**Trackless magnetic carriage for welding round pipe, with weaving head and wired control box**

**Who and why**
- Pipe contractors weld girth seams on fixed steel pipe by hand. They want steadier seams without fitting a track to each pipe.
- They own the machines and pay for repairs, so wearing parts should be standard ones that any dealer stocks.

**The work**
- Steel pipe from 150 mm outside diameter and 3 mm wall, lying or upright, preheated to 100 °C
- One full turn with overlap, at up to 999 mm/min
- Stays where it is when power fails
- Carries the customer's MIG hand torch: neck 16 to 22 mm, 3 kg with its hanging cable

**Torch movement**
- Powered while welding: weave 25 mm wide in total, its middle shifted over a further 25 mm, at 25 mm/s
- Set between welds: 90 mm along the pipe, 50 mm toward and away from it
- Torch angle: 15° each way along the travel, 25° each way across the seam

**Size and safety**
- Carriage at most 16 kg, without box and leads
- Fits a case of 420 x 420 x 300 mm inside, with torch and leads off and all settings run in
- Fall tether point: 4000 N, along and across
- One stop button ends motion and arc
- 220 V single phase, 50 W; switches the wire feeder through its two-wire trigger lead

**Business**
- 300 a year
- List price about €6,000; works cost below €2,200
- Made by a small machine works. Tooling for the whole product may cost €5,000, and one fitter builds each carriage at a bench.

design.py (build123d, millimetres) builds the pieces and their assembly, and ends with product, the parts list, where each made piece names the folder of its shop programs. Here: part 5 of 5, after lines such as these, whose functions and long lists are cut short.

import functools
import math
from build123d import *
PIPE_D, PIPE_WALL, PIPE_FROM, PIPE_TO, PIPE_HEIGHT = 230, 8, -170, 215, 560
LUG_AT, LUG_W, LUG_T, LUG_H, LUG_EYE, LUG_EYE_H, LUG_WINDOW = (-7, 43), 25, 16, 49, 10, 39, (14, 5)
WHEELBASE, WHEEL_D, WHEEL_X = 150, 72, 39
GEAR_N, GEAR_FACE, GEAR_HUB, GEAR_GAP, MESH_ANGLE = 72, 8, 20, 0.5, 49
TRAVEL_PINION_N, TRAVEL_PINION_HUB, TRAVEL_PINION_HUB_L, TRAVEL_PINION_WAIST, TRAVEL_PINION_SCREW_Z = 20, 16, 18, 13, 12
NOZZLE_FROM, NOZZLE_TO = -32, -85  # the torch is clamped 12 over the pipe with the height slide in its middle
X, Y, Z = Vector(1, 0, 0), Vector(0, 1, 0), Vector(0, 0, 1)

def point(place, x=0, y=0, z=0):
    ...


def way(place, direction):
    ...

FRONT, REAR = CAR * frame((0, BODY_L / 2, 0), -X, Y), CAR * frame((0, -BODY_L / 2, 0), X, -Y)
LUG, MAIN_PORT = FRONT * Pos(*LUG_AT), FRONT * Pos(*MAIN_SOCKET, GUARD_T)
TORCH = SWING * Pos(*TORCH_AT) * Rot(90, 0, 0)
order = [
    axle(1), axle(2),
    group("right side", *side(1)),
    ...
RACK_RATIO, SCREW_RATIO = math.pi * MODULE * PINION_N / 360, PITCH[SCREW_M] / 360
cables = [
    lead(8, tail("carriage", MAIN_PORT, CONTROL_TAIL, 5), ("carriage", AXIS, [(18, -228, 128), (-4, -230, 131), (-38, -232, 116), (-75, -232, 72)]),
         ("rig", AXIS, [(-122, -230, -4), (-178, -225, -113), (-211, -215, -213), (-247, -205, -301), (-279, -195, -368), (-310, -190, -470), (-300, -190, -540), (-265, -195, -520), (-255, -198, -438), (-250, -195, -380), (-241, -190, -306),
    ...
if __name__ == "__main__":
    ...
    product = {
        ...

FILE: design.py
        "couples": [
            {"follows": "front axle", "drive": "travel", "ratio": PIPE_D / WHEEL_D, "between": ["Pole disc-1", "Pipe-1"], "friction": True, "planet": True},
            {"follows": "countershaft", "drive": "front axle", "between": ["Drive sprocket-1", "Sprocket-1"], "belt": "Front chain-1"},
            {"follows": "rear axle", "drive": "countershaft", "between": ["Sprocket-2", "Drive sprocket-2"], "belt": "Rear chain-1"},
            {"follows": "drive shaft", "drive": "countershaft", "ratio": -GEAR_N / TRAVEL_PINION_N, "between": ["Travel pinion-1", "Travel gear-1"]},
            {"follows": "cross", "drive": "cross knob", "ratio": RACK_RATIO, "between": ["Cross rod-1", "Cross pinion-1"]},
            {"follows": "height", "drive": "height knob", "ratio": SCREW_RATIO, "between": ["Lead nut-1", "Lead screw-1"]},
            {"follows": "swing rotor", "drive": "swing", "ratio": -1 / RACK_RATIO, "between": ["Swing pinion-1", "Swing rack-1"]},
        ],
        "drives": [
            # 1.8 N m through 72:20, 25:15 and 230:72 at 93 %; twice that at the current limit
            {"joint": "travel", "by": ["Travel gearbox-1", "Travel shaft-1"], "rated": 32, "peak": 64, "speed": 8.3, "brake": True},  # the brake is the self-locking worm
            {"joint": "swing", "by": ["Swing motor-1", "Swing motor shaft-1"], "rated": 100, "peak": 190, "speed": 25},
        ],
        "tools": [{"on": "Torch nozzle-1", "at": point(TORCH, 0, 0, NOZZLE_TO), "payload_kg": 3}],
        "cables": cables,
        "order": order,
        "show": [
            {"move": {"height knob": 12 / SCREW_RATIO, "cross knob": 20 / RACK_RATIO, "swing": 32}, "seconds": 1.3}, {"move": {"lead angle": 8, "tilt": 10}, "seconds": 0.5},
            {"move": {"lead angle": 0, "tilt": 0}, "seconds": 0.5}, {"move": {"height knob": 0, "cross knob": 0, "swing": 0}, "seconds": 1.3},
            *[{"move": {"travel": -14 * k, "swing": 6 * (-1) ** k}, "seconds": 0.5, "steady": True} for k in range(1, 9)],
        ],
        "stands": False, "mounted": ["Rig stand-1"],
        "spec": {
            "grams": 14000 + 1700 + 142000,
            "volts": 220, "watts": 50,
            # 17 kg that fall 0.45 m into a webbing tether, from any place on the pipe: along the lug, and across it
            "loads": [{"on": "Tether lug-1", "newtons": 4000, "way": way(FRONT, pull), "at": point(LUG, 0, 0, LUG_EYE_H)} for pull in (Z, Y, -Y, X)],
        },
    }
